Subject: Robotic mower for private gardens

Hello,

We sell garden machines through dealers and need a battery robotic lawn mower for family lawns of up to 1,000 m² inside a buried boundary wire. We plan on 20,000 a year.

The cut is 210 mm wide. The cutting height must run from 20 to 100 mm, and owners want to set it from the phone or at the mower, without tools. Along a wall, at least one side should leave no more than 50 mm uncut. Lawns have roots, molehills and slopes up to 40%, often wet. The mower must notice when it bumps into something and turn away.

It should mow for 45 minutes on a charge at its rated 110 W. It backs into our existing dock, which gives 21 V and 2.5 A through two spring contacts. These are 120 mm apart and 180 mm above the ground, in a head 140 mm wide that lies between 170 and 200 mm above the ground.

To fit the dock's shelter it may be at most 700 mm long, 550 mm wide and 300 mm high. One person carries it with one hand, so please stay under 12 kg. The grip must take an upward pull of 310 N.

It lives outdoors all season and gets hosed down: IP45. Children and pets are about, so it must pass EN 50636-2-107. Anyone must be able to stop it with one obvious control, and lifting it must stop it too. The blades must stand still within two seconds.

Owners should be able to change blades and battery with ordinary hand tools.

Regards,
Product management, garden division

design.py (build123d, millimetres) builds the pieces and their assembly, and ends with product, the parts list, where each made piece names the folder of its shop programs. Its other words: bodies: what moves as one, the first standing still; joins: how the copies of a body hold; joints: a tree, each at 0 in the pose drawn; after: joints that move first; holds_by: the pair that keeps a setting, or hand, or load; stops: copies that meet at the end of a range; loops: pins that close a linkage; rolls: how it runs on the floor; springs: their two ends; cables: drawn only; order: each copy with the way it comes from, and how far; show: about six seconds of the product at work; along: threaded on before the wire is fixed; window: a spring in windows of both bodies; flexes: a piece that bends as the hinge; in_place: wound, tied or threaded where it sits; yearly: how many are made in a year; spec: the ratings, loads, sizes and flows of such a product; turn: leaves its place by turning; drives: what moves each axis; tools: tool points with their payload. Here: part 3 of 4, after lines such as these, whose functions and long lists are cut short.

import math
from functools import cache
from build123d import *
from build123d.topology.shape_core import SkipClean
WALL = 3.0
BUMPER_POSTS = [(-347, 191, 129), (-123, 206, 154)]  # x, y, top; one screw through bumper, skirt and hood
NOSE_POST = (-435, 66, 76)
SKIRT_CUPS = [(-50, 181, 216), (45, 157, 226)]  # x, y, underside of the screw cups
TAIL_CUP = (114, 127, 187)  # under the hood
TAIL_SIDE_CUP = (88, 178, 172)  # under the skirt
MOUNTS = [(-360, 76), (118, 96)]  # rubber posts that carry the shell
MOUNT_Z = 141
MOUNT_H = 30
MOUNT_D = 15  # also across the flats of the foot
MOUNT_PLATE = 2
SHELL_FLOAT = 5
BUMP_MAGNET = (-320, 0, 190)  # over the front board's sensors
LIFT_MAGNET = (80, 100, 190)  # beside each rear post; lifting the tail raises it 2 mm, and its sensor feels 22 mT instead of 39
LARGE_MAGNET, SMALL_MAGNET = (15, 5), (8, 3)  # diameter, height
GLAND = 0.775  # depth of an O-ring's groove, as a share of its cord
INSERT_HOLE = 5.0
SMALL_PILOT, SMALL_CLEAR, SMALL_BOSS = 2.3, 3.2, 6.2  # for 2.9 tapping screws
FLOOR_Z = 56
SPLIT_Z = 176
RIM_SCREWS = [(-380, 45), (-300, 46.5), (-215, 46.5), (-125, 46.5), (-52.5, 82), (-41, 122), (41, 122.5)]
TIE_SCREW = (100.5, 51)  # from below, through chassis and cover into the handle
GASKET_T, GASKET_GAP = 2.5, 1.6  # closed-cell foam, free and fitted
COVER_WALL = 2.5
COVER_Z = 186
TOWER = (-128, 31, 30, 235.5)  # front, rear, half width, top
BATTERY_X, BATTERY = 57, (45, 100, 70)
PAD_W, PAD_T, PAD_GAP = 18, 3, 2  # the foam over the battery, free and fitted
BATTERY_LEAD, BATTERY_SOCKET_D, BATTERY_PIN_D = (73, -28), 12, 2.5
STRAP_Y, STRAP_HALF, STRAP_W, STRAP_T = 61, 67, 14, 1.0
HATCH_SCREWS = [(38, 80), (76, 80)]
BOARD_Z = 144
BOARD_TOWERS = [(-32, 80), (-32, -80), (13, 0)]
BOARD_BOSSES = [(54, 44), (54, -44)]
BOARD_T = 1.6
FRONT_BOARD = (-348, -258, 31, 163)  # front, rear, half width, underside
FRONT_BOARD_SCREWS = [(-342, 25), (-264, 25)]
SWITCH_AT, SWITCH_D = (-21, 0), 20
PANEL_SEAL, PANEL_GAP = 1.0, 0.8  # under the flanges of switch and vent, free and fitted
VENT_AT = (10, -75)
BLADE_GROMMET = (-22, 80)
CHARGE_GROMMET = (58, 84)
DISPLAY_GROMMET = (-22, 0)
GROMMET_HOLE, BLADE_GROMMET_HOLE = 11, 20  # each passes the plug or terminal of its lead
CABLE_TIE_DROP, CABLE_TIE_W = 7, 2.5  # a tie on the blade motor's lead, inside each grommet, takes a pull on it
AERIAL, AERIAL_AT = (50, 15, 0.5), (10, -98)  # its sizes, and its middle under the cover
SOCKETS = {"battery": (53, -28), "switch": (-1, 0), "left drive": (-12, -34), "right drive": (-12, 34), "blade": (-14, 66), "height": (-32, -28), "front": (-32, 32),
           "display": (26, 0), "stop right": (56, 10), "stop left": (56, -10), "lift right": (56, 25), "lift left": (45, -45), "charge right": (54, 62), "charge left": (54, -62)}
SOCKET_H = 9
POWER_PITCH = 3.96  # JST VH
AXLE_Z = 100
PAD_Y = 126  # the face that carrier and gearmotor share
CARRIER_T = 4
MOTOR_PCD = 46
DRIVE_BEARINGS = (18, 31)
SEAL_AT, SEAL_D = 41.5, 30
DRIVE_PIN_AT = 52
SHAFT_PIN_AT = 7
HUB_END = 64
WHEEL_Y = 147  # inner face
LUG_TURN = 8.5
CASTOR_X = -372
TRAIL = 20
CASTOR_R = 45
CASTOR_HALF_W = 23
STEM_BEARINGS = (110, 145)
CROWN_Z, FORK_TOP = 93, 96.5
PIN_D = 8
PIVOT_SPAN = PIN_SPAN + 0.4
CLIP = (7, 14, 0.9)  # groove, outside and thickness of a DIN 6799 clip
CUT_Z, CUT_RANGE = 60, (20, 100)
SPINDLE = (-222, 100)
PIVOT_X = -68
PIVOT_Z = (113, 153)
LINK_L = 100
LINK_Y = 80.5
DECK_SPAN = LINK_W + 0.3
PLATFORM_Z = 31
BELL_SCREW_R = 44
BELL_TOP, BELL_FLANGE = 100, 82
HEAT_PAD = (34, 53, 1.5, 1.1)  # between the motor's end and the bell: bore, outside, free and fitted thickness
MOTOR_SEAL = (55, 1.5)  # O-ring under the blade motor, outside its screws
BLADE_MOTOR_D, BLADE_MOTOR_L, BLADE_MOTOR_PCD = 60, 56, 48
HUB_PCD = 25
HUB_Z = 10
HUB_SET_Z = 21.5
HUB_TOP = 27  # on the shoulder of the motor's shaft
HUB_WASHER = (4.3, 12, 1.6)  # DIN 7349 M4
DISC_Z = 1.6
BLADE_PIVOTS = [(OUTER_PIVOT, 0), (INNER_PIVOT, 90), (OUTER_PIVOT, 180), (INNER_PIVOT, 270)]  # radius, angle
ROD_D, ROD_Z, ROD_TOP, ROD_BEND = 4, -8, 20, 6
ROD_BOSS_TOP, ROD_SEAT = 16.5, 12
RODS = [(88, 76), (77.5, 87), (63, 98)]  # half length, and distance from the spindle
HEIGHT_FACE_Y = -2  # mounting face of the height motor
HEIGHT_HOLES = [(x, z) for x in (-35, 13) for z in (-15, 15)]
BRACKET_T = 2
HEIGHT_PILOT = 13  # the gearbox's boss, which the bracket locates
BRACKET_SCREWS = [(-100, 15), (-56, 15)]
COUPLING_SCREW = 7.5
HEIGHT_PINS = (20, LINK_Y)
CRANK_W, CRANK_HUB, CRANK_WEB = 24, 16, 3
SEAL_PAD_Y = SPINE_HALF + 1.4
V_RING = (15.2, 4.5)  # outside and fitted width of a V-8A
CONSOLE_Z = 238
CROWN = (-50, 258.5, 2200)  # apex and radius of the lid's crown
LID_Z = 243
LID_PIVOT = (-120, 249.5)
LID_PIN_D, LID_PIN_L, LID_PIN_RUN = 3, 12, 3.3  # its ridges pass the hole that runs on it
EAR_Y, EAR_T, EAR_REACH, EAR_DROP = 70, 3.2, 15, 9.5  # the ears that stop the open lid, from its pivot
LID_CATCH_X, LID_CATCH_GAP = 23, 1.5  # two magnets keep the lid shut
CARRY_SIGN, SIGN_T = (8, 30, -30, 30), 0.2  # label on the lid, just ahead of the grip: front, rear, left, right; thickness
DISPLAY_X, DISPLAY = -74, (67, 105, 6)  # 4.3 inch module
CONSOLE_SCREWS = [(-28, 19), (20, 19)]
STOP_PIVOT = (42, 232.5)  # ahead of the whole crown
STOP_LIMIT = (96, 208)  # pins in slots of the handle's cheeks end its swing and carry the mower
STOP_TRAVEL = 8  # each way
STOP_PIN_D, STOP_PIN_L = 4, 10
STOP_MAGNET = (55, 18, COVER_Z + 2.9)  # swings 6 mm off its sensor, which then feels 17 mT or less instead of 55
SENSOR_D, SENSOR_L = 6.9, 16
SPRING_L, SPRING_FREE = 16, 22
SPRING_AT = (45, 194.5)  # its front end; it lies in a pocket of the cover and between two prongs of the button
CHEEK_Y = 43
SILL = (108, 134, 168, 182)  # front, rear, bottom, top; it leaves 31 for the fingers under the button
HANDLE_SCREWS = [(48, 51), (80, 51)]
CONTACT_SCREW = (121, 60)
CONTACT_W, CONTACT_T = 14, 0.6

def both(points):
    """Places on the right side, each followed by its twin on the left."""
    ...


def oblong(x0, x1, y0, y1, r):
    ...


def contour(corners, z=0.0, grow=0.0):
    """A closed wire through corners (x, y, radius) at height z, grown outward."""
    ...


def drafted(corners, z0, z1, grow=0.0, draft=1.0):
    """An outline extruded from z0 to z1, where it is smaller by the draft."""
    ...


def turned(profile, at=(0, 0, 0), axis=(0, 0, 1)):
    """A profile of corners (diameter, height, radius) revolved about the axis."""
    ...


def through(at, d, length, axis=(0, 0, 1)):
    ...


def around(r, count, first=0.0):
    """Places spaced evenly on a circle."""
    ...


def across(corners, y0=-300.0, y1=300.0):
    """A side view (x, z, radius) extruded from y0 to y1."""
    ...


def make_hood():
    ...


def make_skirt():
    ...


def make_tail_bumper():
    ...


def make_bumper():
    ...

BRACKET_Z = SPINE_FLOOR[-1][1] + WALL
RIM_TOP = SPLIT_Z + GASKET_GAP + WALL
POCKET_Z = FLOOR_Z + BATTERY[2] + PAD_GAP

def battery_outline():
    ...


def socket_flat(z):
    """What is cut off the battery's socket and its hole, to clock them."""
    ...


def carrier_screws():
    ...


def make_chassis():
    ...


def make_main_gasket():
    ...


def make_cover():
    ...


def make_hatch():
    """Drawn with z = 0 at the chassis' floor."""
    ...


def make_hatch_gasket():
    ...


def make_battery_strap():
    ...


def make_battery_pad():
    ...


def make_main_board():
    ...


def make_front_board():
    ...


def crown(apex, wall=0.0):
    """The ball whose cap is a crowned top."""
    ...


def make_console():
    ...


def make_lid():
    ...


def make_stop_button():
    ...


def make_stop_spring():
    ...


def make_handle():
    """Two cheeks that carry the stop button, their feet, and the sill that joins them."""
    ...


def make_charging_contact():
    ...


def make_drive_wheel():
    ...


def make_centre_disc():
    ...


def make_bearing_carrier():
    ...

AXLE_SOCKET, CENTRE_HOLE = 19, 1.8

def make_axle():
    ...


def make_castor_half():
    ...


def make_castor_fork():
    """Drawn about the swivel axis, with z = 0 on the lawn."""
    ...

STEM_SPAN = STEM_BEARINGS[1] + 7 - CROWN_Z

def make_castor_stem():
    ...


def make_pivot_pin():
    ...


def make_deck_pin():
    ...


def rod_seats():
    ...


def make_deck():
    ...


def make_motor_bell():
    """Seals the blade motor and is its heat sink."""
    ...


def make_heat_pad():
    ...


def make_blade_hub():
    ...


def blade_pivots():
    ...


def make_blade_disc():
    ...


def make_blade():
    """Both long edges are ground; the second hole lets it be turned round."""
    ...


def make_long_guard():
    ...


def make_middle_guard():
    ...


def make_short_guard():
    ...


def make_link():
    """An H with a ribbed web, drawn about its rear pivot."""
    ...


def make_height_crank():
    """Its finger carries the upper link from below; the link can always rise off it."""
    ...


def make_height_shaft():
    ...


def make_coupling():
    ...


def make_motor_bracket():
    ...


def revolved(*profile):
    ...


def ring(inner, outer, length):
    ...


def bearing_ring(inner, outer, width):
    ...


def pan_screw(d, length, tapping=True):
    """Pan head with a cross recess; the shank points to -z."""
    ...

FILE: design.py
def set_screw(length):
    with BuildPart() as screw:
        add(turned([(0, -length), (2.5, -length), (4, 0.75 - length), (4, 0), (0, 0)]))
        with BuildSketch():
            RegularPolygon(1, 6, major_radius=False)
        extrude(amount=-2, mode=Mode.SUBTRACT)
    return screw.part


def dowel(d, length):
    return revolved((0, 0), (d - 0.6, 0), (d, 0.5), (d, length - 0.5), (d - 0.6, length), (0, length))


def make_push_nut():
    with BuildPart() as nut:
        add(turned([(9, 0), (9, 0.25), (6.6, 0.25), (ROD_D - 0.08, 1.2), (ROD_D - 0.08, 0.9), (6.5, 0)]))
        with PolarLocations(0, 4):
            Box(3.1, 0.5, 2, align=(Align.MIN, Align.CENTER, Align.MIN), mode=Mode.SUBTRACT)
    return nut.part


def o_ring(inner, cord):
    with BuildPart() as seal:
        Torus((inner + cord) / 2, cord / 2)
    return seal.part


def make_e_clip():
    with BuildPart() as clip:
        with BuildSketch():
            Circle(CLIP[1] / 2)
            Circle(CLIP[0] / 2, mode=Mode.SUBTRACT)
            Polygon((-3, 0), (3, 0), (3, -8), (-3, -8), align=None, mode=Mode.SUBTRACT)
        extrude(amount=CLIP[2])
    return clip.part


def make_circlip():
    with BuildPart() as clip:
        with BuildSketch():
            with Locations((0, 0.4)):
                Circle(7.2)
            with Locations((2.2, -7), (-2.2, -7)):
                Circle(1.7)
                Circle(0.85, mode=Mode.SUBTRACT)
            Circle(5.75, mode=Mode.SUBTRACT)
            Rectangle(1, 10, align=(Align.CENTER, Align.MAX), mode=Mode.SUBTRACT)
        extrude(amount=1)
    return clip.part


def make_lip_seal():
    return revolved((SEAL_D - 1, 0), (SEAL_D, 0.7), (SEAL_D, 6.3), (SEAL_D - 1, 7), (26, 7), (26, 2), (16.5, 2), (16.5, 6.5), (15, 6.5), (12, 5), (14.8, 2), (12, 0.7), (12, 0.3), (15, 0))


def flatted_shaft(start, end, flat):
    with BuildPart() as shaft:
        add(turned([(0, start), (8, start), (8, end - 0.4), (7.2, end), (0, end)]))
        with Locations((7, 0, end)):
            Box(8, 8, 2 * flat, mode=Mode.SUBTRACT)
    return shaft.part


def make_drive_shaft():
    end = AXLE_SOCKET - 1
    with BuildPart() as shaft:
        add(turned([(0, -20), (8, -20), (8, end - 0.4), (7.2, end), (0, end)]))
        add(through((-5, 0, SHAFT_PIN_AT), 3, 10, (1, 0, 0)), mode=Mode.SUBTRACT)
    return shaft.part


def magnet(d, high):
    return revolved((0, 0), (d, 0), (d, high), (0, high))


def tapped(spots, depth):
    return [{"male": False, "d": 4, "pitch": 0.7, "from": [x, y, 0], "to": [x, y, -depth]} for x, y in spots]


def motor_case(profile, spots, depth, shaft, d=8):
    with BuildPart() as case:
        add(turned(profile))
        add([through((x, y, 0), 4, -depth) for x, y in spots], mode=Mode.SUBTRACT)
        add(through((0, 0, -shaft), d + 0.1, shaft + 5), mode=Mode.SUBTRACT)
    return case.part


GEARBOX_L, DRIVE_MOTOR_L = 48, 50
GEARBOX_HOLES = around(MOTOR_PCD / 2, 4, 45)
BLADE_MOTOR_HOLES = around(BLADE_MOTOR_PCD / 2, 4, 45)


def make_drive_gearbox():
    return motor_case([(0, -GEARBOX_L), (44, -GEARBOX_L), (45, 0.5 - GEARBOX_L), (45, -7), (56, -7), (56, -0.5), (55, 0), (30, 0), (30, 2), (0, 2)], GEARBOX_HOLES, 7, 20)


def make_drive_motor():
    end = -GEARBOX_L - DRIVE_MOTOR_L
    return revolved((0, end), (38, end), (42, end + 2), (42, end + 9), (41, end + 9), (41, end + 10), (42, end + 10), (42, -GEARBOX_L), (0, -GEARBOX_L))


def make_blade_motor():
    d, end = BLADE_MOTOR_D, -BLADE_MOTOR_L
    return motor_case([(0, end), (d - 6, end), (d, end + 3), (d, end + 12), (d - 1, end + 12), (d - 1, -11), (d, -11), (d, 0), (36, 0), (36, 2), (0, 2)], BLADE_MOTOR_HOLES, 7, 45, 10)


SPINDLE_END, SPINDLE_TAP = PLATFORM_Z - HUB_Z + 2, 12


def make_blade_motor_shaft():
    """The hub is drawn up against its shoulder by a screw in its end, and driven by its flat."""
    shoulder = PLATFORM_Z - HUB_TOP
    with BuildPart() as shaft:
        add(flatted_shaft(0, SPINDLE_END, 18))
        add(through((0, 0, shoulder), 10, -45 - shoulder))
        add(through((0, 0, SPINDLE_END), 4, -SPINDLE_TAP), mode=Mode.SUBTRACT)
    return shaft.part

def make_v_ring():
    """Drawn free: it grips the shaft, and its lip presses on the face at z = 0."""
    d, wide = V_RING
    return revolved((PIN_D - 0.2, wide), (PIN_D - 0.2, 1.8), (d - 0.8, -0.3), (d, 0.2), (10.5, 2), (d - 2, 2), (d - 3.4, wide))


def make_aerial():
    with BuildPart() as aerial:
        with BuildSketch():
            RectangleRounded(*AERIAL[:2], 1)
        extrude(amount=AERIAL[2])
    return aerial.part


def make_carry_sign():
    """A label that follows the lid's crown."""
    with BuildPart() as sign:
        add(drafted(oblong(*CARRY_SIGN, 3), LID_Z, CROWN[1] + 1))
        add(crown(CROWN, -SIGN_T), mode=Mode.INTERSECT)
        add(crown(CROWN), mode=Mode.SUBTRACT)
    return sign.part


def make_height_gearbox():
    with BuildPart() as gearbox:
        with BuildSketch():
            with Locations((-11, 0)):
                RectangleRounded(58, 40, 3)
        extrude(amount=-33)
        add(through((0, 0, 0), HEIGHT_PILOT, 1))
        add(through((0, 0, -34), 8.1, 36), mode=Mode.SUBTRACT)
        add([through((x, y, 0), 4, -6) for x, y in HEIGHT_HOLES], mode=Mode.SUBTRACT)
    return gearbox.part


def make_height_motor():
    with BuildPart() as motor:
        add(turned([(0, 0), (31.5, 0), (31.5, 52, 1.5), (28, 52), (28, 63, 1.5), (0, 63)], (-40, 0, -16.5), (-1, 0, 0)))
    return motor.part


def make_blade_screw():
    """Shoulder screw: the blade swings on the shoulder, which is drawn up against the insert."""
    with BuildPart() as screw:
        add(turned([(0, -2.6), (7.5, -2.6), (11, -1), (11, 0), (6, 0), (6, DISC_Z), (4, DISC_Z), (4, DISC_Z + 5.5), (3.2, DISC_Z + 6), (0, DISC_Z + 6)]))
        with BuildSketch(Plane.XY.offset(-2.6)):
            RegularPolygon(1.5, 6, major_radius=False)
        extrude(amount=2, mode=Mode.SUBTRACT)
    return screw.part


def make_post_foot():
    with BuildPart() as foot:
        with BuildSketch():
            RegularPolygon(MOUNT_D / 2, 6, major_radius=False)
        extrude(amount=MOUNT_PLATE)
        add(through((0, 0, 0), 7, 8))
        add(through((0, 0, 0), 4, 6.5), mode=Mode.SUBTRACT)
    return foot.part


def make_post_rubber():
    return revolved((7, MOUNT_PLATE), (MOUNT_D, MOUNT_PLATE), (MOUNT_D, MOUNT_H - MOUNT_PLATE), (0, MOUNT_H - MOUNT_PLATE), (0, 8), (7, 8))


def make_post_head():
    return revolved((0, MOUNT_H - MOUNT_PLATE), (MOUNT_D, MOUNT_H - MOUNT_PLATE), (MOUNT_D, MOUNT_H), (4, MOUNT_H), (4, MOUNT_H + 8), (0, MOUNT_H + 8))


def grommet(cable, hole=GROMMET_HOLE):
    """Slit to go round its lead. Drawn free: the hole squeezes its waist and shuts the slit, and the panel squeezes its lips."""
    d, lip = hole + (hole - cable) / 8, 0.3
    return revolved((cable, 2), (d + 2, 2), (d + 4, -lip), (d, -lip), (d, lip - COVER_WALL), (d + 1.6, lip - COVER_WALL), (d - 2, -COVER_WALL - 2), (cable, -COVER_WALL - 2))


def make_vent():
    d = GROMMET_HOLE
    return revolved((0, 6), (15, 6), (17, 5), (17, PANEL_GAP), (d, PANEL_GAP), (d, -COVER_WALL), (d + 1, -COVER_WALL), (d - 1, -6), (8, -6), (8, 2), (0, 2))


def make_main_switch():
    with BuildPart() as switch:
        add(turned([(0, -2.8), (21, -2.8), (23, -1.4), (23, -PANEL_GAP), (SWITCH_D, -PANEL_GAP), (SWITCH_D, WALL), (SWITCH_D + 1, WALL), (SWITCH_D - 1, 9), (SWITCH_D - 1, 17), (0, 17)]))
        add(across([(-8, -1), (-8, -3.3), (0, -3.8), (7, -6.3), (8, -1)], -9, 9) & through((0, 0, 0), 15, -8))
        with Locations((0, 3.5, 20), (0, -3.5, 20)):
            Box(4.8, 0.8, 8)
    return switch.part


def make_battery_socket():
    """Snaps into the roof of the battery's pocket from below; the pack is pushed onto its three pins."""
    d = BATTERY_SOCKET_D
    with BuildPart() as body:
        add(turned([(0, -1.2), (d + 1.2, -1.2), (d + 1.2, 0), (d, 0), (d, WALL), (d + 0.8, WALL), (d - 0.6, 8), (0, 8)]))
        add(socket_flat(0), mode=Mode.SUBTRACT)
        add([through((0, k * POWER_PITCH, -2), BATTERY_PIN_D, 11) for k in (-1, 0, 1)], mode=Mode.SUBTRACT)
    return body.part


def make_cable_tie():
    with BuildPart() as tie:
        with BuildSketch():
            Circle(3.5)
            with Locations((4.5, 0)):
                Rectangle(4, 4.5)
            Circle(2.5, mode=Mode.SUBTRACT)
        extrude(amount=-CABLE_TIE_W)
    return tie.part


def make_display():
    with BuildPart() as display:
        with BuildSketch():
            RectangleRounded(*DISPLAY[:2], 2)
        extrude(amount=DISPLAY[2])
        with BuildSketch(Plane.XY.offset(DISPLAY[2])):
            Rectangle(54, 95)
        extrude(amount=-0.3, mode=Mode.SUBTRACT)
    return display.part


def make_ring_terminal():
    with BuildPart() as terminal:
        with BuildSketch():
            Circle(3.2)
            with Locations((-5, 0)):
                Rectangle(8, 3)
            Circle(SMALL_CLEAR / 2, mode=Mode.SUBTRACT)
        extrude(amount=0.8)
        add(through((-6, 0, 2), 3.6, 7, (-1, 0, 0)))
    return terminal.part


CELL_PITCH = 18.6
CELLS = [(i * CELL_PITCH - 11.7, (k - 2) * CELL_PITCH) for i in range(2) for k in range(5)]


def make_battery_case():
    with BuildPart() as case:
        with BuildSketch():
            add(Face(contour(battery_outline())))
        extrude(amount=BATTERY[2], dir=(0, 0, 1))
        with BuildSketch(Plane.XY.offset(12)):
            add(Face(contour(battery_outline(), grow=-1.5)))
        extrude(amount=46, dir=(0, 0, 1), mode=Mode.SUBTRACT)
        with BuildSketch(Plane.XY.offset(1.5)):  # the holders at both ends of the cells
            with Locations(*CELLS):
                Circle(9.2)
        extrude(amount=65.1, mode=Mode.SUBTRACT)
        contact = [(0, 0), (BATTERY_PIN_D + 1.2, 0), (BATTERY_PIN_D, -1), (BATTERY_PIN_D, -13), (0, -13)]
        add([turned(contact, (BATTERY_LEAD[0] - BATTERY_X, BATTERY_LEAD[1] + k * POWER_PITCH, BATTERY[2])) for k in (-1, 0, 1)], mode=Mode.SUBTRACT)
    return case.part


def make_protection_board():
    with BuildPart() as board:
        Box(1.2, 80, 46, align=(Align.MAX, Align.CENTER, Align.MIN))
        with Locations(*[(-1.2, y, 23) for y in (-24, -8, 8, 24)]):
            Box(1.5, 8, 10, align=(Align.MAX, Align.CENTER, Align.CENTER))
    return board.part


# ================================================================ places
UP, DOWN, AFT, FORE, RIGHT, LEFT = (0, 0, 1), (0, 0, -1), (1, 0, 0), (-1, 0, 0), (0, 1, 0), (0, -1, 0)
SIDES = (-1, 1)  # left, right
CASTOR_AT = (CASTOR_X + TRAIL, 0, CASTOR_R)
DECK_PIVOT_X = PIVOT_X - LINK_L
CONTACT_Z = COVER_Z + WALL + CONTACT_T


def facing(at, way):
    """A place whose z points that way."""
    return Plane(origin=at, x_dir=(0, 1, 0) if way[0] else (1, 0, 0), z_dir=way).location


def on_axle(side, out=0.0, turn=0.0):
    """A place on the drive axle, that far out from the pad, with z outward and y up."""
    return Plane(origin=(0, side * (PAD_Y + out), AXLE_Z), x_dir=(-side, 0, 0), z_dir=(0, side, 0)).location * Rot(0, 0, turn)


def on_deck(x=0.0, y=0.0, z=0.0):
    return (SPINDLE[0] + x, SPINDLE[1] + y, CUT_Z + z)


def on_height_axis(y):
    return facing((PIVOT_X, y, PIVOT_Z[1]), RIGHT)


# Headed pins: the place of the head, and the span to the clip.
STEM_PIN = (facing((CASTOR_X, 0, CROWN_Z), DOWN), STEM_SPAN)
PIVOT_PINS = [(facing((x, y + PIVOT_SPAN / 2, z), RIGHT), PIVOT_SPAN) for x, y, z in (CASTOR_AT, (PIVOT_X, LINK_Y, PIVOT_Z[0]))]
DECK_PINS = [(facing((DECK_PIVOT_X, LINK_Y + DECK_SPAN / 2, z), RIGHT), DECK_SPAN) for z in PIVOT_Z]


# Tapping screws 4.2 x 13 by what they hold, in the order of their numbers.
SCREWS = {
    "carriers": [on_axle(side, CARRIER_T) * Pos(x, y) for side in SIDES for x, y in carrier_screws()],
    "bracket": [Pos(x, y, BRACKET_Z + BRACKET_T) for x, y in BRACKET_SCREWS],
    "bell": [Pos(on_deck(x, y, PLATFORM_Z + WALL)) for x, y in around(BELL_SCREW_R, 3, 60)],
    "cover": [Pos(x, y, RIM_TOP) for x, y in both(RIM_SCREWS)],
    "console": [Pos(x, y, CONSOLE_Z) for x, y in both(CONSOLE_SCREWS)],
    "handle": [Pos(x, y, COVER_Z + WALL) for x, y in both(HANDLE_SCREWS)],
    "skirt": [facing(spot, DOWN) for spot in both(SKIRT_CUPS)],
    "tail": [facing(spot, DOWN) for spot in both([TAIL_CUP, TAIL_SIDE_CUP])],
    "nose": [facing((x, y, z - WALL), DOWN) for x, y, z in both([NOSE_POST])],
    "hatch": [facing((x, y, FLOOR_Z - GASKET_GAP - WALL), DOWN) for x, y in both(HATCH_SCREWS)],
}

if __name__ == "__main__":
    wheel, centre_disc, carrier, axle = make_drive_wheel(), make_centre_disc(), make_bearing_carrier(), make_axle()
    gearbox, drive_motor, drive_shaft = make_drive_gearbox(), make_drive_motor(), make_drive_shaft()
    axle_inner, axle_outer, castor_inner, castor_outer = bearing_ring(12, 17.1, 8), bearing_ring(17.2, 28, 8), bearing_ring(8, 12.5, 7), bearing_ring(12.6, 22, 7)
    spacer, shim, circlip, lip_seal, carrier_seal = ring(12.1, 16, 5), ring(12.05, 18, 0.5), make_circlip(), make_lip_seal(), o_ring(61, 2)
    castor_half, pivot_pin, deck_pin, e_clip, link = make_castor_half(), make_pivot_pin(), make_deck_pin(), make_e_clip(), make_link()
    blade, blade_screw, blade_insert, post_insert = make_blade(), make_blade_screw(), ring(4, INSERT_HOLE, -6), ring(4, INSERT_HOLE, -8)
    screw, long_screw, short_screw, small_screw = pan_screw(4.2, 13), pan_screw(4.2, 16), pan_screw(4.2, 9.5), pan_screw(2.9, 9.5)
    screw_m4x10, screw_m4x8, screw_m4x6, grub = pan_screw(4, 10, False), pan_screw(4, 8, False), pan_screw(4, 6, False), set_screw(6)
    drive_pin, cross_pin, lid_pin, stop_pin = dowel(4, 24), dowel(3, 16), dowel(LID_PIN_D, LID_PIN_L), dowel(STOP_PIN_D, STOP_PIN_L)
    small_magnet, battery_pin, cable_tie, sealing_washer, castor_shim = magnet(*SMALL_MAGNET), dowel(BATTERY_PIN_D, 22), make_cable_tie(), ring(4.3, 9, 0.8), ring(8.05, 12, 0.3)
    post_foot, post_rubber, post_head = make_post_foot(), make_post_rubber(), make_post_head()
    large_grommet, small_grommet, push_nut = grommet(5, BLADE_GROMMET_HOLE), grommet(3), make_push_nut()
    contact, terminal, sensor, cell = make_charging_contact(), make_ring_terminal(), dowel(SENSOR_D, SENSOR_L), revolved((0, 0), (18.3, 0), (18.3, 64.5), (8, 64.5), (8, 65), (0, 65))
    castor_bearings = [*(Pos(CASTOR_X, 0, z) for z in STEM_BEARINGS), *(facing(CASTOR_AT, (0, side, 0)) * Pos(0, 0, CASTOR_HALF_W - 7) for side in SIDES)]
    blade_places = [Pos(on_deck()) * Rot(0, 0, a) * Pos(r, 0, 0) for r, a in BLADE_PIVOTS]
    assembly = Compound(children=[
        Location() * make_chassis(),  # Chassis-1
        Pos(0, 0, SPLIT_Z - (GASKET_T - GASKET_GAP) / 2) * make_main_gasket(),  # Main gasket-1
        Location() * make_cover(),  # Cover-1
        Location() * make_hood(),  # Hood-1
        Location() * make_skirt(),  # Skirt-1
        Location() * make_bumper(),  # Bumper-1
        Location() * make_tail_bumper(),  # Tail bumper-1
        Location() * make_console(),  # Console-1
        Location() * make_lid(),  # Lid-1
        Location() * make_carry_sign(),  # Carry sign-1
        Location() * make_stop_button(),  # Stop button-1
        Location() * make_handle(),  # Handle-1
        facing((SPRING_AT[0], 0, SPRING_AT[1]), AFT) * make_stop_spring(),  # Stop spring-1
        Pos(DISPLAY_X, 0, CONSOLE_Z) * make_display(),  # Touchscreen-1
        *[facing((LID_PIVOT[0], side * (EAR_Y - 1.8), LID_PIVOT[1]), (0, side, 0)) * lid_pin for side in SIDES],  # Lid pin
        *[facing((STOP_PIVOT[0], side * (CHEEK_Y - STOP_PIN_L / 2), STOP_PIVOT[1]), (0, side, 0)) * stop_pin for side in SIDES],  # Stop pin
        *[facing((STOP_LIMIT[0], side * (CHEEK_Y - STOP_PIN_L / 2), STOP_LIMIT[1]), (0, side, 0)) * stop_pin for side in SIDES],  # Limit pin
        *[Pos(spot) * small_magnet for spot in (*both([STOP_MAGNET]), (LID_CATCH_X, 0, LID_Z), (LID_CATCH_X, 0, LID_Z - LID_CATCH_GAP - SMALL_MAGNET[1]), *both([LIFT_MAGNET]))],  # Magnet
        Pos(BUMP_MAGNET) * magnet(*LARGE_MAGNET),  # Shell magnet-1
        *[facing((x, y, COVER_Z - COVER_WALL), DOWN) * sensor for x, y, _ in both([STOP_MAGNET])],  # Stop sensor
        *[facing((x, y, COVER_Z - COVER_WALL), DOWN) * sensor for x, y, _ in both([LIFT_MAGNET])],  # Lift sensor
        Pos(*AERIAL_AT, COVER_Z - COVER_WALL - AERIAL[2]) * make_aerial(),  # Aerial-1
        *[Plane((SILL[1] + 2, y, CONTACT_Z), x_dir=LEFT, z_dir=DOWN).location * contact for x, y in both([CONTACT_SCREW])],  # Charging contact
        *[Pos(x, y, CONTACT_Z) * terminal for x, y in both([CONTACT_SCREW])],  # Ring terminal
        *[Pos(spot) * large_grommet for spot in ((*BLADE_GROMMET, COVER_Z), on_deck(z=BELL_TOP))],  # Grommet
        *[Pos(spot) * small_grommet for spot in (*both([(*CHARGE_GROMMET, COVER_Z)]), (*DISPLAY_GROMMET, TOWER[3]))],  # Small grommet
        Pos(*VENT_AT, COVER_Z) * make_vent(),  # Vent-1
        Pos(*SWITCH_AT, FLOOR_Z) * make_main_switch(),  # Main switch-1
        Pos(*VENT_AT, COVER_Z - (PANEL_SEAL - PANEL_GAP) / 2) * ring(GROMMET_HOLE, 16, PANEL_SEAL),  # Vent seal-1
        Pos(*SWITCH_AT, FLOOR_Z - (PANEL_SEAL + PANEL_GAP) / 2) * ring(SWITCH_D, 23, PANEL_SEAL),  # Switch seal-1
        *[Pos(0, 0, -CABLE_TIE_DROP) * Pos(spot) * cable_tie for spot in ((*BLADE_GROMMET, COVER_Z), on_deck(z=BELL_TOP))],  # Cable tie
        Pos(*BATTERY_LEAD, POCKET_Z) * make_battery_socket(),  # Battery socket-1
        *[Pos(BATTERY_LEAD[0], BATTERY_LEAD[1] + k * POWER_PITCH, POCKET_Z - 11) * battery_pin for k in (-1, 0, 1)],  # Battery pin
        Pos(0, 0, BOARD_Z) * make_main_board(),  # Main board-1
        Pos(0, 0, FRONT_BOARD[3]) * make_front_board(),  # Front board-1
        Pos(BATTERY_X, 0, FLOOR_Z) * make_battery_case(),  # Battery case-1
        *[Pos(BATTERY_X + x, y, FLOOR_Z + 1.5) * cell for x, y in CELLS],  # Battery cell
        Pos(BATTERY_X + BATTERY[0] / 2 - 1.5, 0, FLOOR_Z + 12) * make_protection_board(),  # Battery protection-1
        Pos(BATTERY_X, 0, POCKET_Z - (PAD_T + PAD_GAP) / 2) * make_battery_pad(),  # Battery pad-1
        Pos(BATTERY_X, 0, FLOOR_Z - STRAP_T) * make_battery_strap(),  # Battery strap-1
        Pos(0, 0, FLOOR_Z - (GASKET_T + GASKET_GAP) / 2) * make_hatch_gasket(),  # Hatch gasket-1
        Pos(0, 0, FLOOR_Z) * make_hatch(),  # Hatch-1
        *[on_axle(side) * gearbox for side in SIDES],  # Drive gearbox
        *[on_axle(side) * drive_motor for side in SIDES],  # Drive motor
        *[on_axle(side, 0, LUG_TURN) * drive_shaft for side in SIDES],  # Drive shaft
        *[on_axle(side, 0, LUG_TURN) * axle for side in SIDES],  # Axle
        *[on_axle(side) * carrier for side in SIDES],  # Bearing carrier
        *[on_axle(side, GLAND) * carrier_seal for side in SIDES],  # Carrier seal
        *[on_axle(side, out) * axle_inner for side in SIDES for out in DRIVE_BEARINGS],  # Axle bearing inner
        *[on_axle(side, out) * axle_outer for side in SIDES for out in DRIVE_BEARINGS],  # Axle bearing outer
        *[on_axle(side, DRIVE_BEARINGS[0] + 8) * spacer for side in SIDES],  # Bearing spacer
        *[on_axle(side, out) * circlip for side in SIDES for out in (DRIVE_BEARINGS[1] + 8.05, HUB_END + 0.55)],  # Circlip
        *[on_axle(side, SEAL_AT + 7) * Rot(180, 0, 0) * lip_seal for side in SIDES],  # Lip seal
        *[on_axle(side, DRIVE_PIN_AT, LUG_TURN) * facing((0, -12, 0), RIGHT) * drive_pin for side in SIDES],  # Drive pin
        *[on_axle(side, WHEEL_Y - PAD_Y, LUG_TURN) * wheel for side in SIDES],  # Drive wheel
        *[on_axle(side, HUB_END) * shim for side in SIDES],  # Shim
        *[on_axle(side, WHEEL_Y - PAD_Y) * centre_disc for side in SIDES],  # Centre disc
        Pos(CASTOR_X, 0, 0) * make_castor_fork(),  # Castor fork-1
        STEM_PIN[0] * make_castor_stem(),  # Castor stem-1
        Pos(CASTOR_X, 0, STEM_BEARINGS[0] + 7) * ring(8.1, 11, STEM_BEARINGS[1] - STEM_BEARINGS[0] - 7),  # Stem spacer-1
        *[facing(CASTOR_AT, (0, side, 0)) * castor_half for side in SIDES],  # Castor half
        *[place * castor_inner for place in castor_bearings],  # Castor bearing inner
        *[place * castor_outer for place in castor_bearings],  # Castor bearing outer
        *[facing(CASTOR_AT, (0, side, 0)) * Pos(0, 0, CASTOR_HALF_W) * castor_shim for side in SIDES],  # Castor shim
        *[place * pivot_pin for place, span in PIVOT_PINS],  # Pivot pin
        *[place * deck_pin for place, span in DECK_PINS],  # Deck pin
        *[place * Pos(0, 0, -span - 0.97) * e_clip for place, span in (STEM_PIN, *PIVOT_PINS, *DECK_PINS)],  # Clip
        *[Pos(PIVOT_X, LINK_Y, z) * link for z in PIVOT_Z],  # Link
        Pos(PIVOT_X, HEIGHT_FACE_Y, BRACKET_Z) * make_motor_bracket(),  # Motor bracket-1
        on_height_axis(HEIGHT_FACE_Y) * make_height_gearbox(),  # Height gearbox-1
        on_height_axis(HEIGHT_FACE_Y) * make_height_motor(),  # Height motor-1
        on_height_axis(HEIGHT_FACE_Y) * Rot(0, 0, -90) * flatted_shaft(-33, 15, 12),  # Height motor shaft-1
        on_height_axis(0) * make_coupling(),  # Coupling-1
        Pos(PIVOT_X, COUPLING_SCREW, PIVOT_Z[1] + 9) * grub,  # Set screw-1
        on_height_axis(0) * make_height_shaft(),  # Height shaft-1
        on_height_axis(SEAL_PAD_Y) * make_v_ring(),  # Height seal-1
        facing((PIVOT_X, LINK_Y + CRANK_W / 2, PIVOT_Z[1]), LEFT) * make_height_crank(),  # Height crank-1
        *[Pos(PIVOT_X, y, PIVOT_Z[1] - 8) * cross_pin for y in HEIGHT_PINS],  # Cross pin
        Pos(on_deck()) * make_deck(),  # Deck-1
        Pos(on_deck(y=RODS[0][1])) * make_long_guard(),  # Long guard-1
        Pos(on_deck(y=RODS[1][1])) * make_middle_guard(),  # Middle guard-1
        Pos(on_deck(y=RODS[2][1])) * make_short_guard(),  # Short guard-1
        *[Pos(on_deck(x, y, ROD_BOSS_TOP)) * push_nut for x, y in rod_seats()],  # Push nut
        facing(on_deck(z=PLATFORM_Z), DOWN) * make_blade_motor(),  # Blade motor-1
        facing(on_deck(z=PLATFORM_Z), DOWN) * make_blade_motor_shaft(),  # Blade motor shaft-1
        Pos(on_deck(z=PLATFORM_Z)) * make_motor_bell(),  # Motor bell-1
        Pos(on_deck(z=PLATFORM_Z + BLADE_MOTOR_L - (HEAT_PAD[2] - HEAT_PAD[3]) / 2)) * make_heat_pad(),  # Heat pad-1
        Pos(on_deck(z=PLATFORM_Z + GLAND)) * o_ring(71, 2),  # Bell seal-1
        Pos(on_deck(z=PLATFORM_Z - GLAND * MOTOR_SEAL[1] / 2)) * o_ring(*MOTOR_SEAL),  # Motor seal-1
        Pos(on_deck()) * make_blade_hub(),  # Blade hub-1
        facing(on_deck(9, 0, HUB_SET_Z), AFT) * grub,  # Set screw-2
        facing(on_deck(z=HUB_Z - 3), DOWN) * ring(*HUB_WASHER),  # Hub washer-1
        facing(on_deck(z=HUB_Z - 3 - HUB_WASHER[2]), DOWN) * screw_m4x10,  # Hub screw-1
        *[on_axle(side, SHAFT_PIN_AT, LUG_TURN) * facing((-8, 0, 0), AFT) * cross_pin for side in SIDES],  # Shaft pin
        Pos(on_deck()) * make_blade_disc(),  # Blade disc-1
        *[place * blade for place in blade_places],  # Blade
        *[place * blade_screw for place in blade_places],  # Blade screw
        *[place * facing((0, 0, DISC_Z), DOWN) * blade_insert for place in blade_places],  # Blade insert
        *[Pos(x, y, MOUNT_Z) * post_foot for x, y in both(MOUNTS)],  # Post foot
        *[Pos(x, y, MOUNT_Z) * post_rubber for x, y in both(MOUNTS)],  # Post rubber
        *[Pos(x, y, MOUNT_Z) * post_head for x, y in both(MOUNTS)],  # Post head
        *[facing((x, y, MOUNT_Z + MOUNT_H), DOWN) * post_insert for x, y in both(MOUNTS)],  # Post insert
        *[place * screw for places in SCREWS.values() for place in places],  # Screw
        *[facing((x, y, z - WALL), DOWN) * long_screw for x, y, z in both([*BUMPER_POSTS, (*TIE_SCREW, SPLIT_Z)])],  # Long screw
        *[facing((x, y, FLOOR_Z - STRAP_T), DOWN) * short_screw for x, y in both([(BATTERY_X, STRAP_Y)])],  # Strap screw
        *[Pos(x, y, BOARD_Z + BOARD_T) * small_screw for x, y in BOARD_TOWERS + BOARD_BOSSES],  # Small screw
        *[Pos(x, y, FRONT_BOARD[3] + BOARD_T) * small_screw for x, y in both(FRONT_BOARD_SCREWS)],  # Small screw
        *[Pos(x, y, CONTACT_Z + 0.8) * small_screw for x, y in both([CONTACT_SCREW])],  # Small screw
        *[on_axle(side, CARRIER_T) * Pos(x, y) * sealing_washer for side in SIDES for x, y in GEARBOX_HOLES],  # Sealing washer
        *[on_axle(side, CARRIER_T + 0.8) * Pos(x, y) * screw_m4x10 for side in SIDES for x, y in GEARBOX_HOLES],  # Gearbox screw
        *[facing(on_deck(x, y, PLATFORM_Z - WALL), DOWN) * screw_m4x8 for x, y in BLADE_MOTOR_HOLES],  # Machine screw
        *[facing(on_deck(x, y, HUB_Z - 3), DOWN) * screw_m4x8 for x, y in around(HUB_PCD / 2, 3, 60)],  # Machine screw
        *[facing((x, y, MOUNT_Z - WALL), DOWN) * screw_m4x8 for x, y in both(MOUNTS)],  # Machine screw
        *[on_height_axis(HEIGHT_FACE_Y + BRACKET_T) * Pos(x, y) * screw_m4x6 for x, y in HEIGHT_HOLES],  # Bracket screw
    ])


# ================================================================ product
def copies(name, *numbers):
    return [f"{name}-{k}" for k in numbers]


def screws(*what):
    names = [key for key, places in SCREWS.items() for _ in places]
    return [f"Screw-{k + 1}" for k, key in enumerate(names) if key in what]


def put(names, way, travel):
    return {"put": [names] if isinstance(names, str) else names, "from": list(way), "travel": travel}


def made(folder, material, finish, **more):
    return {"folder": folder, "material": material, "finish": finish, **more}


def bought(name, material, finish, grams, **more):
    return {"bought": name, "material": material, "finish": finish, "grams": grams, **more}


def thread(male, start, end):
    return {"male": male, "d": 4, "pitch": 0.7, "from": list(start), "to": list(end)}


def drive_unit(k):
    """Gearmotor, axle, carrier, bearings and seals of one side, built aside; k is 1 on the left and 2 on the right."""
    out = (0, SIDES[k - 1], 0)
    radial = on_axle(SIDES[k - 1], 0, LUG_TURN).x_axis.direction
    bearing = lambda number: [f"Axle bearing {race}-{number}" for race in ("inner", "outer")]
    return {"group": f"drive {k}", "steps": [
        {"put": [f"Drive gearbox-{k}", f"Drive motor-{k}", f"Drive shaft-{k}"]},
        put(f"Shaft pin-{k}", radial, 20),
        {"group": f"carrier {k}", "steps": [  # the axle stands on its collar under the press
            {"put": [f"Axle-{k}"]}, put(bearing(2 * k - 1), out, 55), put(f"Bearing carrier-{k}", out, 75), put(f"Bearing spacer-{k}", out, 50),
            put(bearing(2 * k), out, 45), put(f"Circlip-{2 * k - 1}", out, 35), put(f"Lip seal-{k}", out, 35)]},
        put(f"@carrier {k}", out, 30),
        *(put(copies(name, *range(4 * k - 3, 4 * k + 1)), out, 60) for name in ("Sealing washer", "Gearbox screw")),
        put(f"Carrier seal-{k}", (0, -out[1], 0), 110)]}


def wheel_steps(k):
    out = (0, SIDES[k - 1], 0)
    return [put(f"Drive pin-{k}", on_axle(SIDES[k - 1], 0, LUG_TURN).y_axis.direction, 20), put(f"Drive wheel-{k}", out, 60),
            put(f"Shim-{k}", out, 15), put(f"Circlip-{2 * k}", out, 15), put(f"Centre disc-{k}", out, 30)]


def wheel_body(k):
    return [*(f"{name}-{k}" for name in ("Drive wheel", "Centre disc", "Axle", "Drive shaft", "Shaft pin", "Drive pin", "Shim", "Bearing spacer")),
            *copies("Axle bearing inner", 2 * k - 1, 2 * k), *copies("Circlip", 2 * k - 1, 2 * k)]


def lead(d, finish, *points):
    """A cable through points (x, y, z, direction), on the frame unless a body is named last."""
    return {"d": d, "finish": finish, "through": [[p[4] if len(p) > 4 else "frame", list(p[:3]), list(p[3])] for p in points]}


def sensor_lead(x, y, name, *loop):
    """From a sensor in the cover round a loop (x, y, direction) to its socket; the loop lets the cover be held 80 above the rim while it is plugged in."""
    return lead(2.5, "grey rubber", (x, y, COVER_Z - COVER_WALL - SENSOR_L, DOWN), *((u, v, LOOP_Z, way) for u, v, way in loop), socket(name))


def wires(d, colours, apart, *points):
    """Wires side by side along one way; apart is the step from one to the next."""
    shifts = [[(k - (len(colours) - 1) / 2) * step for step in apart] for k in range(len(colours))]
    return [lead(d, f"{colour} rubber", *((x + dx, y + dy, z + dz, way) for x, y, z, way in points)) for colour, (dx, dy, dz) in zip(colours, shifts)]


def socket(name, way=DOWN):
    return (*SOCKETS[name], BOARD_Z + BOARD_T + SOCKET_H, way)


DARK, BLACK, GREEN, RED = "#333436 plastic", "#1d1d1f plastic", "#03694e plastic", "#c4222e plastic"
DRIVE_UNIT = "brushless gear motor 42 mm, 18 V, 25 W, three stages 100:1, 45 rpm, 3.5 N m, Hall sensors, 56 mm flange, cross-drilled shaft"
BLADE_UNIT = "brushless motor 60 mm, 18 V, 80 W, 3000 rpm, 0.25 N m, two ball bearings, shaft seal, Hall sensors, thermistor, shouldered shaft with a flat and a tapped end"
HEIGHT_UNIT = "worm gear motor 12 V 10 rpm, 3.5 N m, 58 x 40, shaft 8 mm, with Hall encoder"
BATTERY_UNIT = "lithium-ion battery pack 5S2P 18650, 18 V 6.8 Ah, with protection board and thermistor"
AXLE_BEARING, CASTOR_BEARING = "ball bearing 6001-2RS, 12 x 28 x 8", "ball bearing 608-2RS, 8 x 22 x 7, stainless"
POST_UNIT = "rubber buffer mount 15 x 30 M4, 40 Shore A, stud, and hexagon foot with a tapped hole"
SWITCH_UNIT = "sealed round rocker switch, snap-in 20 mm, 24 V 16 A, with panel seal"
VENT_UNIT = "snap-in membrane vent 11 mm, IP67, with panel seal"
SOCKET_UNIT = "snap-in battery plug 12 mm with a flat, three pins 2.5 mm, 15 A"
HEIGHT_SWING = [round(math.degrees(math.asin((z - CUT_Z) / LINK_L)), 1) for z in CUT_RANGE]
FLOAT_SWING = 26
LID_SWING = 90
SHELL_SWING = round(math.degrees(SHELL_FLOAT / math.hypot(MOUNTS[1][0] - MOUNTS[0][0], MOUNTS[1][1] + MOUNTS[0][1])), 2)  # a bump from the side
MOTOR_END_Y = PAD_Y - GEARBOX_L - DRIVE_MOTOR_L
LOOP_Z = 162
FOUR = (1, 2, 3, 4)
GUARDS = ["Long guard-1", "Middle guard-1", "Short guard-1"]

product = {
    "name": "Robotic lawn mower for 1000 m2, 210 mm cut",
    "yearly": 20000,
    "pieces": {
        "Hood": made("hood", "ASA", GREEN),
        "Skirt": made("skirt", "PP", DARK),
        "Bumper": made("bumper", "PP", DARK),
        "Tail bumper": made("tail_bumper", "PP", DARK),
        "Chassis": made("chassis", "PP-GF30", BLACK),
        "Cover": made("cover", "PC-ABS", BLACK),
        "Main gasket": made("main_gasket", "foam", "black foam"),
        "Console": made("console", "ASA", DARK),
        "Lid": made("lid", "ASA", DARK),
        "Stop button": made("stop_button", "ASA", RED),
        "Stop spring": made("stop_spring", "stainless steel 304", "stainless steel"),
        "Handle": made("handle", "PP-GF30", DARK),
        "Charging contact": made("charging_contact", "phosphor bronze", "nickel"),
        "Hatch": made("hatch", "PP-GF30", BLACK),
        "Hatch gasket": made("hatch_gasket", "foam", "black foam"),
        "Battery strap": made("battery_strap", "stainless steel 304", "stainless steel"),
        "Battery pad": made("battery_pad", "foam", "black foam"),
        "Main board": made("main_board", "FR4", "green"),
        "Front board": made("front_board", "FR4", "green"),
        "Drive wheel": made("drive_wheel", "PP-GF30", "#252628 plastic"),
        "Centre disc": made("centre_disc", "PP", DARK),
        "Bearing carrier": made("bearing_carrier", "PBT-GF30", BLACK),
        "Axle": made("axle", "stainless steel 303", "stainless steel"),
        "Castor fork": made("castor_fork", "PA6-GF30", BLACK),
        "Castor half": made("castor_half", "PA6", BLACK),
        "Castor stem": made("castor_stem", "stainless steel 304", "stainless steel"),
        "Pivot pin": made("pivot_pin", "stainless steel 304", "stainless steel"),
        "Deck pin": made("deck_pin", "stainless steel 304", "stainless steel"),
        "Link": made("link", "PA6-GF30", BLACK),
        "Motor bracket": made("motor_bracket", "galvanised steel DX51D", "zinc steel"),
        "Height shaft": made("height_shaft", "stainless steel 303", "stainless steel"),
        "Coupling": made("coupling", "stainless steel 303", "stainless steel", threads=[thread(False, (0, -8, COUPLING_SCREW), (0, -4, COUPLING_SCREW))]),
        "Height crank": made("height_crank", "PA6-GF30", BLACK),
        "Deck": made("deck", "PP-GF30", BLACK),
        "Motor bell": made("motor_bell", "aluminium A380", "aluminium"),
        "Long guard": made("long_guard", "stainless steel 304", "stainless steel"),
        "Middle guard": made("middle_guard", "stainless steel 304", "stainless steel"),
        "Short guard": made("short_guard", "stainless steel 304", "stainless steel"),
        "Blade hub": made("blade_hub", "aluminium 6061-T6", "aluminium"),
        "Blade disc": made("blade_disc", "PA6-GF30", BLACK),
        "Blade": made("blade", "stainless steel 420", "stainless steel"),
        "Drive gearbox": bought(DRIVE_UNIT, "steel and zinc", "steel", 375, threads=tapped(GEARBOX_HOLES, 7)),
        "Drive motor": bought(DRIVE_UNIT, "steel and copper", "black paint", 310),
        "Drive shaft": bought(DRIVE_UNIT, "steel", "steel", 14),
        "Blade motor": bought(BLADE_UNIT, "aluminium, steel and copper", "aluminium", 680, threads=tapped(BLADE_MOTOR_HOLES, 7)),
        "Blade motor shaft": bought(BLADE_UNIT, "steel", "steel", 36, threads=[thread(False, (0, 0, SPINDLE_END), (0, 0, SPINDLE_END - SPINDLE_TAP))]),
        "Heat pad": bought("thermal gap pad ring 53 x 34 x 1.5, 3 W/mK", "silicone", "grey rubber", 5),
        "Height gearbox": bought(HEIGHT_UNIT, "zinc alloy", "zinc alloy", 230, threads=tapped(HEIGHT_HOLES, 6)),
        "Height motor": bought(HEIGHT_UNIT, "nickel steel", "nickel", 160),
        "Height motor shaft": bought(HEIGHT_UNIT, "steel", "steel", 19),

        "Battery case": bought(BATTERY_UNIT, "PC-ABS", "black plastic", 88),
        "Battery cell": bought(BATTERY_UNIT, "steel can", "#3a78c2 plastic", 48),
        "Battery protection": bought(BATTERY_UNIT, "FR4", "green", 25),
        "Battery socket": bought(SOCKET_UNIT, "PA6", "black plastic", 1),
        "Battery pin": bought(SOCKET_UNIT, "brass", "brass", 0.9),
        "Touchscreen": bought("sealed colour touchscreen module 4.3 inch, 5 V 1 W", "glass", "#0b0e14 plastic", 100),
        "Stop sensor": bought("Hall switch in a 7 mm barrel, 3.3 V, push-pull, high above 35 mT and low under 25 mT", "PA6", "black plastic", 3),
        "Lift sensor": bought("linear Hall sensor in a 7 mm barrel, 3.3 V, 15 mV/mT", "PA6", "black plastic", 3),
        "Aerial": bought("self-adhesive GSM aerial 50 x 15, with a 1.13 mm coaxial lead and U.FL plug", "PET", "black plastic", 1),
        "Carry sign": bought("self-adhesive weatherproof label 60 x 22, printed: carry with the blades turned away from the body", "PET", "#f2c200 plastic", 0.4),
        "Main switch": bought(SWITCH_UNIT, "PA6", "black plastic", 8),
        "Switch seal": bought(SWITCH_UNIT, "rubber EPDM", "black rubber", 0.1),
        "Vent": bought(VENT_UNIT, "PA6", "grey plastic", 2),
        "Vent seal": bought(VENT_UNIT, "rubber EPDM", "black rubber", 0.1),
        "Grommet": bought("slit sealing grommet for a 5 mm cable, 20 mm hole, 2.5 mm panel", "rubber EPDM", "black rubber", 3),
        "Small grommet": bought("slit sealing grommet for a 3 mm cable, 11 mm hole, 2.5 mm panel", "rubber EPDM", "black rubber", 1),
        "Cable tie": bought("cable tie 2.5 x 100", "PA6", "black plastic", 0.1, flexible=True),
        "Push nut": bought("push-on spring washer for a 4 mm shaft", "stainless spring steel", "stainless steel", 0.1, flexible=True),
        "Ring terminal": bought("crimp ring terminal M3, 1 mm2", "copper", "tin", 0.6),
        "Post foot": bought(POST_UNIT, "zinc steel", "zinc steel", 4, threads=[thread(False, (0, 0, 0), (0, 0, 6.5))]),
        "Post rubber": bought(POST_UNIT, "rubber", "black rubber", 5, flexible=True),
        "Post head": bought(POST_UNIT, "zinc steel", "zinc steel", 4, threads=[thread(True, (0, 0, MOUNT_H), (0, 0, MOUNT_H + 8))]),
        "Axle bearing inner": bought(AXLE_BEARING, "steel", "steel", 7),
        "Axle bearing outer": bought(AXLE_BEARING, "steel", "steel", 15),
        "Castor bearing inner": bought(CASTOR_BEARING, "stainless steel", "stainless steel", 3.5),
        "Castor bearing outer": bought(CASTOR_BEARING, "stainless steel", "stainless steel", 9),
        "Bearing spacer": bought("spacer sleeve 12 x 16 x 5", "steel", "steel", 3.4),
        "Stem spacer": bought("spacer sleeve 8 x 11 x 28", "steel", "zinc steel", 9.5),
        "Shim": bought("shim ring DIN 988 12 x 18 x 0.5", "stainless steel", "stainless steel", 0.6),
        "Castor shim": bought("shim ring 8 x 12 x 0.3", "stainless steel", "stainless steel", 0.15),
        "Circlip": bought("shaft circlip DIN 471 12 x 1", "stainless spring steel", "stainless steel", 0.5, flexible=True),
        "Lip seal": bought("rotary shaft seal 12 x 30 x 7, type AS, nbr", "rubber", "black rubber", 6),
        "Carrier seal": {"bought": "ORING 61x2"},
        "Bell seal": {"bought": "ORING 71x2"},
        "Motor seal": {"bought": "ORING 55x1.5"},
        "Height seal": bought("V-ring seal V-8A, nbr", "rubber", "black rubber", 0.3),
        "Clip": {"bought": "DIN6799 7"},
        "Drive pin": {"bought": "ISO2338 4x24"},
        "Cross pin": {"bought": "ISO2338 3x16"},
        "Shaft pin": {"bought": "ISO2338 3x16"},
        "Lid pin": bought("centre-grooved pin ISO 8742 3 x 12", "stainless steel", "stainless steel", 0.65),
        "Stop pin": bought("centre-grooved pin ISO 8742 4 x 10", "stainless steel", "stainless steel", 1),
        "Limit pin": bought("grooved pin ISO 8740 4 x 10", "stainless steel", "stainless steel", 1),
        "Magnet": {"bought": "MAGNET 8x3"},
        "Shell magnet": {"bought": "MAGNET 15x5"},
        "Blade insert": {"bought": "INSERT M4x6"},
        "Post insert": {"bought": "INSERT M4x8"},
        "Blade screw": bought("shoulder screw M4 x 6, shoulder 6 x 1.6, hexagon socket, with locking patch", "stainless steel", "stainless steel", 2.4, threads=[thread(True, (0, 0, DISC_Z), (0, 0, DISC_Z + 6))]),
        "Set screw": {"bought": "ISO4026 M4x6"},  # every metric screw has a locking patch
        "Screw": {"bought": "TAPPING 4.2x13"},
        "Long screw": {"bought": "TAPPING 4.2x16"},
        "Strap screw": {"bought": "TAPPING 4.2x9.5"},
        "Small screw": {"bought": "TAPPING 2.9x9.5"},
        "Sealing washer": {"bought": "NYLON M4"},
        "Gearbox screw": {"bought": "ISO7045 M4x10"},
        "Hub screw": {"bought": "ISO7045 M4x10"},
        "Hub washer": bought("thick washer DIN 7349 M4, 12 x 1.6", "stainless steel", "stainless steel", 1.2),
        "Machine screw": {"bought": "ISO7045 M4x8"},
        "Bracket screw": {"bought": "ISO7045 M4x6"},
    },
    "bodies": {
        "frame": ["Chassis-1"],
        "left wheel": wheel_body(1),
        "right wheel": wheel_body(2),
        "castor": ["Castor fork-1", "Castor stem-1", "Stem spacer-1", "Pivot pin-1", *copies("Clip", 1, 2), *copies("Castor shim", 1, 2), *copies("Castor bearing inner", *FOUR)],
        "castor wheel": [*copies("Castor half", 1, 2), *copies("Castor bearing outer", 3, 4)],
        "crank": ["Height motor shaft-1", "Coupling-1", "Set screw-1", "Height shaft-1", "Height seal-1", "Height crank-1", *copies("Cross pin", 1, 2)],
        "upper link": ["Link-2"],
        "lower link": ["Link-1"],
        "deck": ["Deck-1", *GUARDS, "Blade motor-1", "Motor bell-1", "Heat pad-1", "Bell seal-1", "Motor seal-1", "Grommet-2", "Cable tie-2", *copies("Push nut", *range(1, 7)),
                 *copies("Deck pin", 1, 2), *copies("Clip", 4, 5), *copies("Machine screw", *FOUR), *screws("bell")],
        "disc": ["Blade disc-1", "Blade hub-1", "Blade motor shaft-1", "Set screw-2", "Hub washer-1", "Hub screw-1", *copies("Blade screw", *FOUR), *copies("Blade insert", *FOUR), *copies("Machine screw", 5, 6, 7)],
        **{f"blade {k}": [f"Blade-{k}"] for k in FOUR},
        "shell": ["Hood-1", "Skirt-1", "Bumper-1", "Tail bumper-1", "Shell magnet-1", *copies("Magnet", 5, 6), *copies("Post head", *FOUR), *copies("Post insert", *FOUR), *copies("Long screw", *FOUR), *screws("skirt", "tail", "nose")],
        "lid": ["Lid-1", "Magnet-3", "Carry sign-1"],
        "stop button": ["Stop button-1", *copies("Magnet", 1, 2), *copies("Limit pin", 1, 2)],
    },
    "joins": [
        *([f"Axle bearing outer-{k}", f"Bearing carrier-{(k + 1) // 2}", "press"] for k in FOUR),  # shoulders, spacers and clips hold all bearings along their axes
        *([f"Axle bearing inner-{k}", f"Axle-{(k + 1) // 2}", "press"] for k in FOUR),
        *([f"{a}-{k}", f"{b}-{k}", how] for k in (1, 2) for a, b, how in (("Lip seal", "Bearing carrier", "press"), ("Drive pin", "Axle", "press"), ("Shaft pin", "Drive shaft", "press"), ("Centre disc", "Drive wheel", "snap"))),
        *([f"{a}-{k}", b, "press"] for k in (1, 2) for a, b in (("Lid pin", "Console-1"), ("Stop pin", "Handle-1"), ("Limit pin", "Stop button-1"), ("Castor bearing outer", "Chassis-1"))),
        *([f"{a}-{k}", b, "glue"] for k in (1, 2) for a, b in (("Magnet", "Stop button-1"), ("Stop sensor", "Cover-1"), ("Lift sensor", "Cover-1"))),
        *([f"Castor bearing outer-{k + 2}", f"Castor half-{k}", "press"] for k in (1, 2)),
        *([f"Blade insert-{k}", "Blade disc-1", "press"] for k in FOUR),  # knurled, and melted in by heat
        *([f"Post insert-{k}", "Hood-1", "press"] for k in FOUR),  # knurled, and melted in by heat
        *([guard, "Deck-1", "press"] for guard in GUARDS),
        *([GUARDS[k // 2], f"Push nut-{k + 1}", "press"] for k in range(6)),
        ["Post rubber-3", "Post foot-3", "glue"],  # all four posts come vulcanised to both their plates
        ["Post rubber-3", "Post head-3", "glue"],
        ["Battery pad-1", "Battery case-1", "glue"],
        ["Battery protection-1", "Battery case-1", "glue"],
        ["Castor half-1", "Castor half-2", "weld"],  # by ultrasound, on a ridge that melts away
        ["Castor stem-1", "Castor fork-1", "press"],
        *([name, "Hood-1", "glue"] for name in ("Shell magnet-1", *copies("Magnet", 5, 6))),
        ["Aerial-1", "Cover-1", "glue"],
        ["Height seal-1", "Height shaft-1", "press"],
        ["Magnet-3", "Lid-1", "glue"],
        ["Carry sign-1", "Lid-1", "glue"],
        ["Magnet-4", "Console-1", "glue"],
        ["Cross pin-1", "Height shaft-1", "press"],
        ["Cross pin-2", "Height shaft-1", "press"],
        ["Touchscreen-1", "Console-1", "glue"],
        ["Main switch-1", "Chassis-1", "snap"],
        ["Vent-1", "Cover-1", "snap"],
        ["Battery socket-1", "Chassis-1", "snap"],
    ],
    "joints": [
        {"name": "left drive", "type": "hinge", "on": "frame", "moves": "left wheel", "at": [0, -WHEEL_Y, AXLE_Z], "axis": LEFT},
        {"name": "right drive", "type": "hinge", "on": "frame", "moves": "right wheel", "at": [0, WHEEL_Y, AXLE_Z], "axis": LEFT},
        {"name": "castor swivel", "type": "hinge", "on": "frame", "moves": "castor", "at": [CASTOR_X, 0, STEM_BEARINGS[0]], "axis": UP},
        {"name": "castor roll", "type": "hinge", "on": "castor", "moves": "castor wheel", "at": CASTOR_AT, "axis": LEFT},
        {"name": "cut height", "type": "hinge", "on": "frame", "moves": "crank", "at": [PIVOT_X, LINK_Y, PIVOT_Z[1]], "axis": RIGHT, "range": HEIGHT_SWING, "after": {"deck float": 0}},
        # The deck's weight keeps the upper link on the crank, and the lawn lifts it off; its stop is in the chassis, so it floats further from a low setting and less from a high one
        {"name": "deck float", "type": "hinge", "on": "crank", "moves": "upper link", "at": [PIVOT_X, LINK_Y, PIVOT_Z[1]], "axis": RIGHT, "range": [0, FLOAT_SWING], "after": {"cut height": 0}, "holds_by": "load"},
        {"name": "deck pivot", "type": "hinge", "on": "upper link", "moves": "deck", "at": [DECK_PIVOT_X, LINK_Y, PIVOT_Z[1]], "axis": RIGHT},
        {"name": "lower pivot", "type": "hinge", "on": "frame", "moves": "lower link", "at": [PIVOT_X, LINK_Y, PIVOT_Z[0]], "axis": RIGHT},
        {"name": "spindle", "type": "hinge", "on": "deck", "moves": "disc", "at": on_deck(z=PLATFORM_Z), "axis": DOWN},
        *({"name": f"blade pivot {k}", "type": "hinge", "on": "disc", "moves": f"blade {k}", "at": on_deck(x, y), "axis": UP} for k, (x, y) in zip(FOUR, blade_pivots())),
        # The shell floats on all four posts, in every direction of the plan and upward when lifted; one post and two ways are named
        {"name": "shell float", "type": "turn-slide", "on": "frame", "moves": "shell", "at": [*MOUNTS[1], MOUNT_Z + MOUNT_H / 2], "axis": AFT, "about": UP,
         "range": {"slide": [-SHELL_FLOAT, SHELL_FLOAT], "turn": [-SHELL_SWING, SHELL_SWING]}, "flexes": "Post rubber-3"},
        {"name": "lid", "type": "hinge", "on": "frame", "moves": "lid", "at": [LID_PIVOT[0], 0, LID_PIVOT[1]], "axis": LEFT, "range": [0, LID_SWING], "holds_by": "hand"},  # two magnets keep it shut
        {"name": "stop", "type": "hinge", "on": "frame", "moves": "stop button", "at": [STOP_PIVOT[0], 0, STOP_PIVOT[1]], "axis": RIGHT, "range": [-STOP_TRAVEL, STOP_TRAVEL]},
    ],
    "loops": [{"between": ["lower link", "deck"], "at": [DECK_PIVOT_X, LINK_Y, PIVOT_Z[0]], "axis": RIGHT}],
    "stops": [
        {"joint": "deck float", "at": 0, "between": ["Link-2", "Height crank-1"]},
        {"joint": "deck float", "at": FLOAT_SWING, "between": ["Link-2", "Chassis-1"]},
        *({"joint": "shell float.slide", "at": side * SHELL_FLOAT, "between": ["Post head-1", "Chassis-1"]} for side in SIDES),
        {"joint": "lid", "at": 0, "between": ["Lid-1", "Console-1"]},
        {"joint": "lid", "at": LID_SWING, "between": ["Lid-1", "Console-1"]},
        *({"joint": "stop", "at": side * STOP_TRAVEL, "between": ["Limit pin-1", "Handle-1"]} for side in SIDES),
    ],
    "springs": [
        {"copy": "Stop spring-1", "from": ["frame", [SPRING_AT[0], 0, SPRING_AT[1]]], "to": ["stop button", [SPRING_AT[0] + SPRING_L, 0, SPRING_AT[1]]], "window": True},
        *({"copy": f"Post rubber-{k}", "from": ["frame", [x, y, MOUNT_Z + MOUNT_PLATE]], "to": ["shell", [x, y, MOUNT_Z + MOUNT_H - MOUNT_PLATE]]} for k, (x, y) in zip(FOUR, both(MOUNTS))),
    ],
    "drives": [
        {"joint": "left drive", "by": ["Drive gearbox-1", "Drive shaft-1"], "rated": 3.5, "peak": 6, "speed": 270},
        {"joint": "right drive", "by": ["Drive gearbox-2", "Drive shaft-2"], "rated": 3.5, "peak": 6, "speed": 270},
        {"joint": "spindle", "by": ["Blade motor-1", "Blade motor shaft-1"], "rated": 0.25, "peak": 0.45, "speed": 18000},
        {"joint": "cut height", "by": ["Height gearbox-1", "Height motor shaft-1"], "rated": 3.5, "peak": 3.5, "speed": 48},
    ],
    "rolls": {"along": FORE, "wheels": [["left drive", "Drive wheel-1"], ["right drive", "Drive wheel-2"], ["castor roll", "Castor half-1", "Castor half-2"]]},
    "tools": [{"on": "Blade disc-1", "at": on_deck(), "payload_kg": 0}],
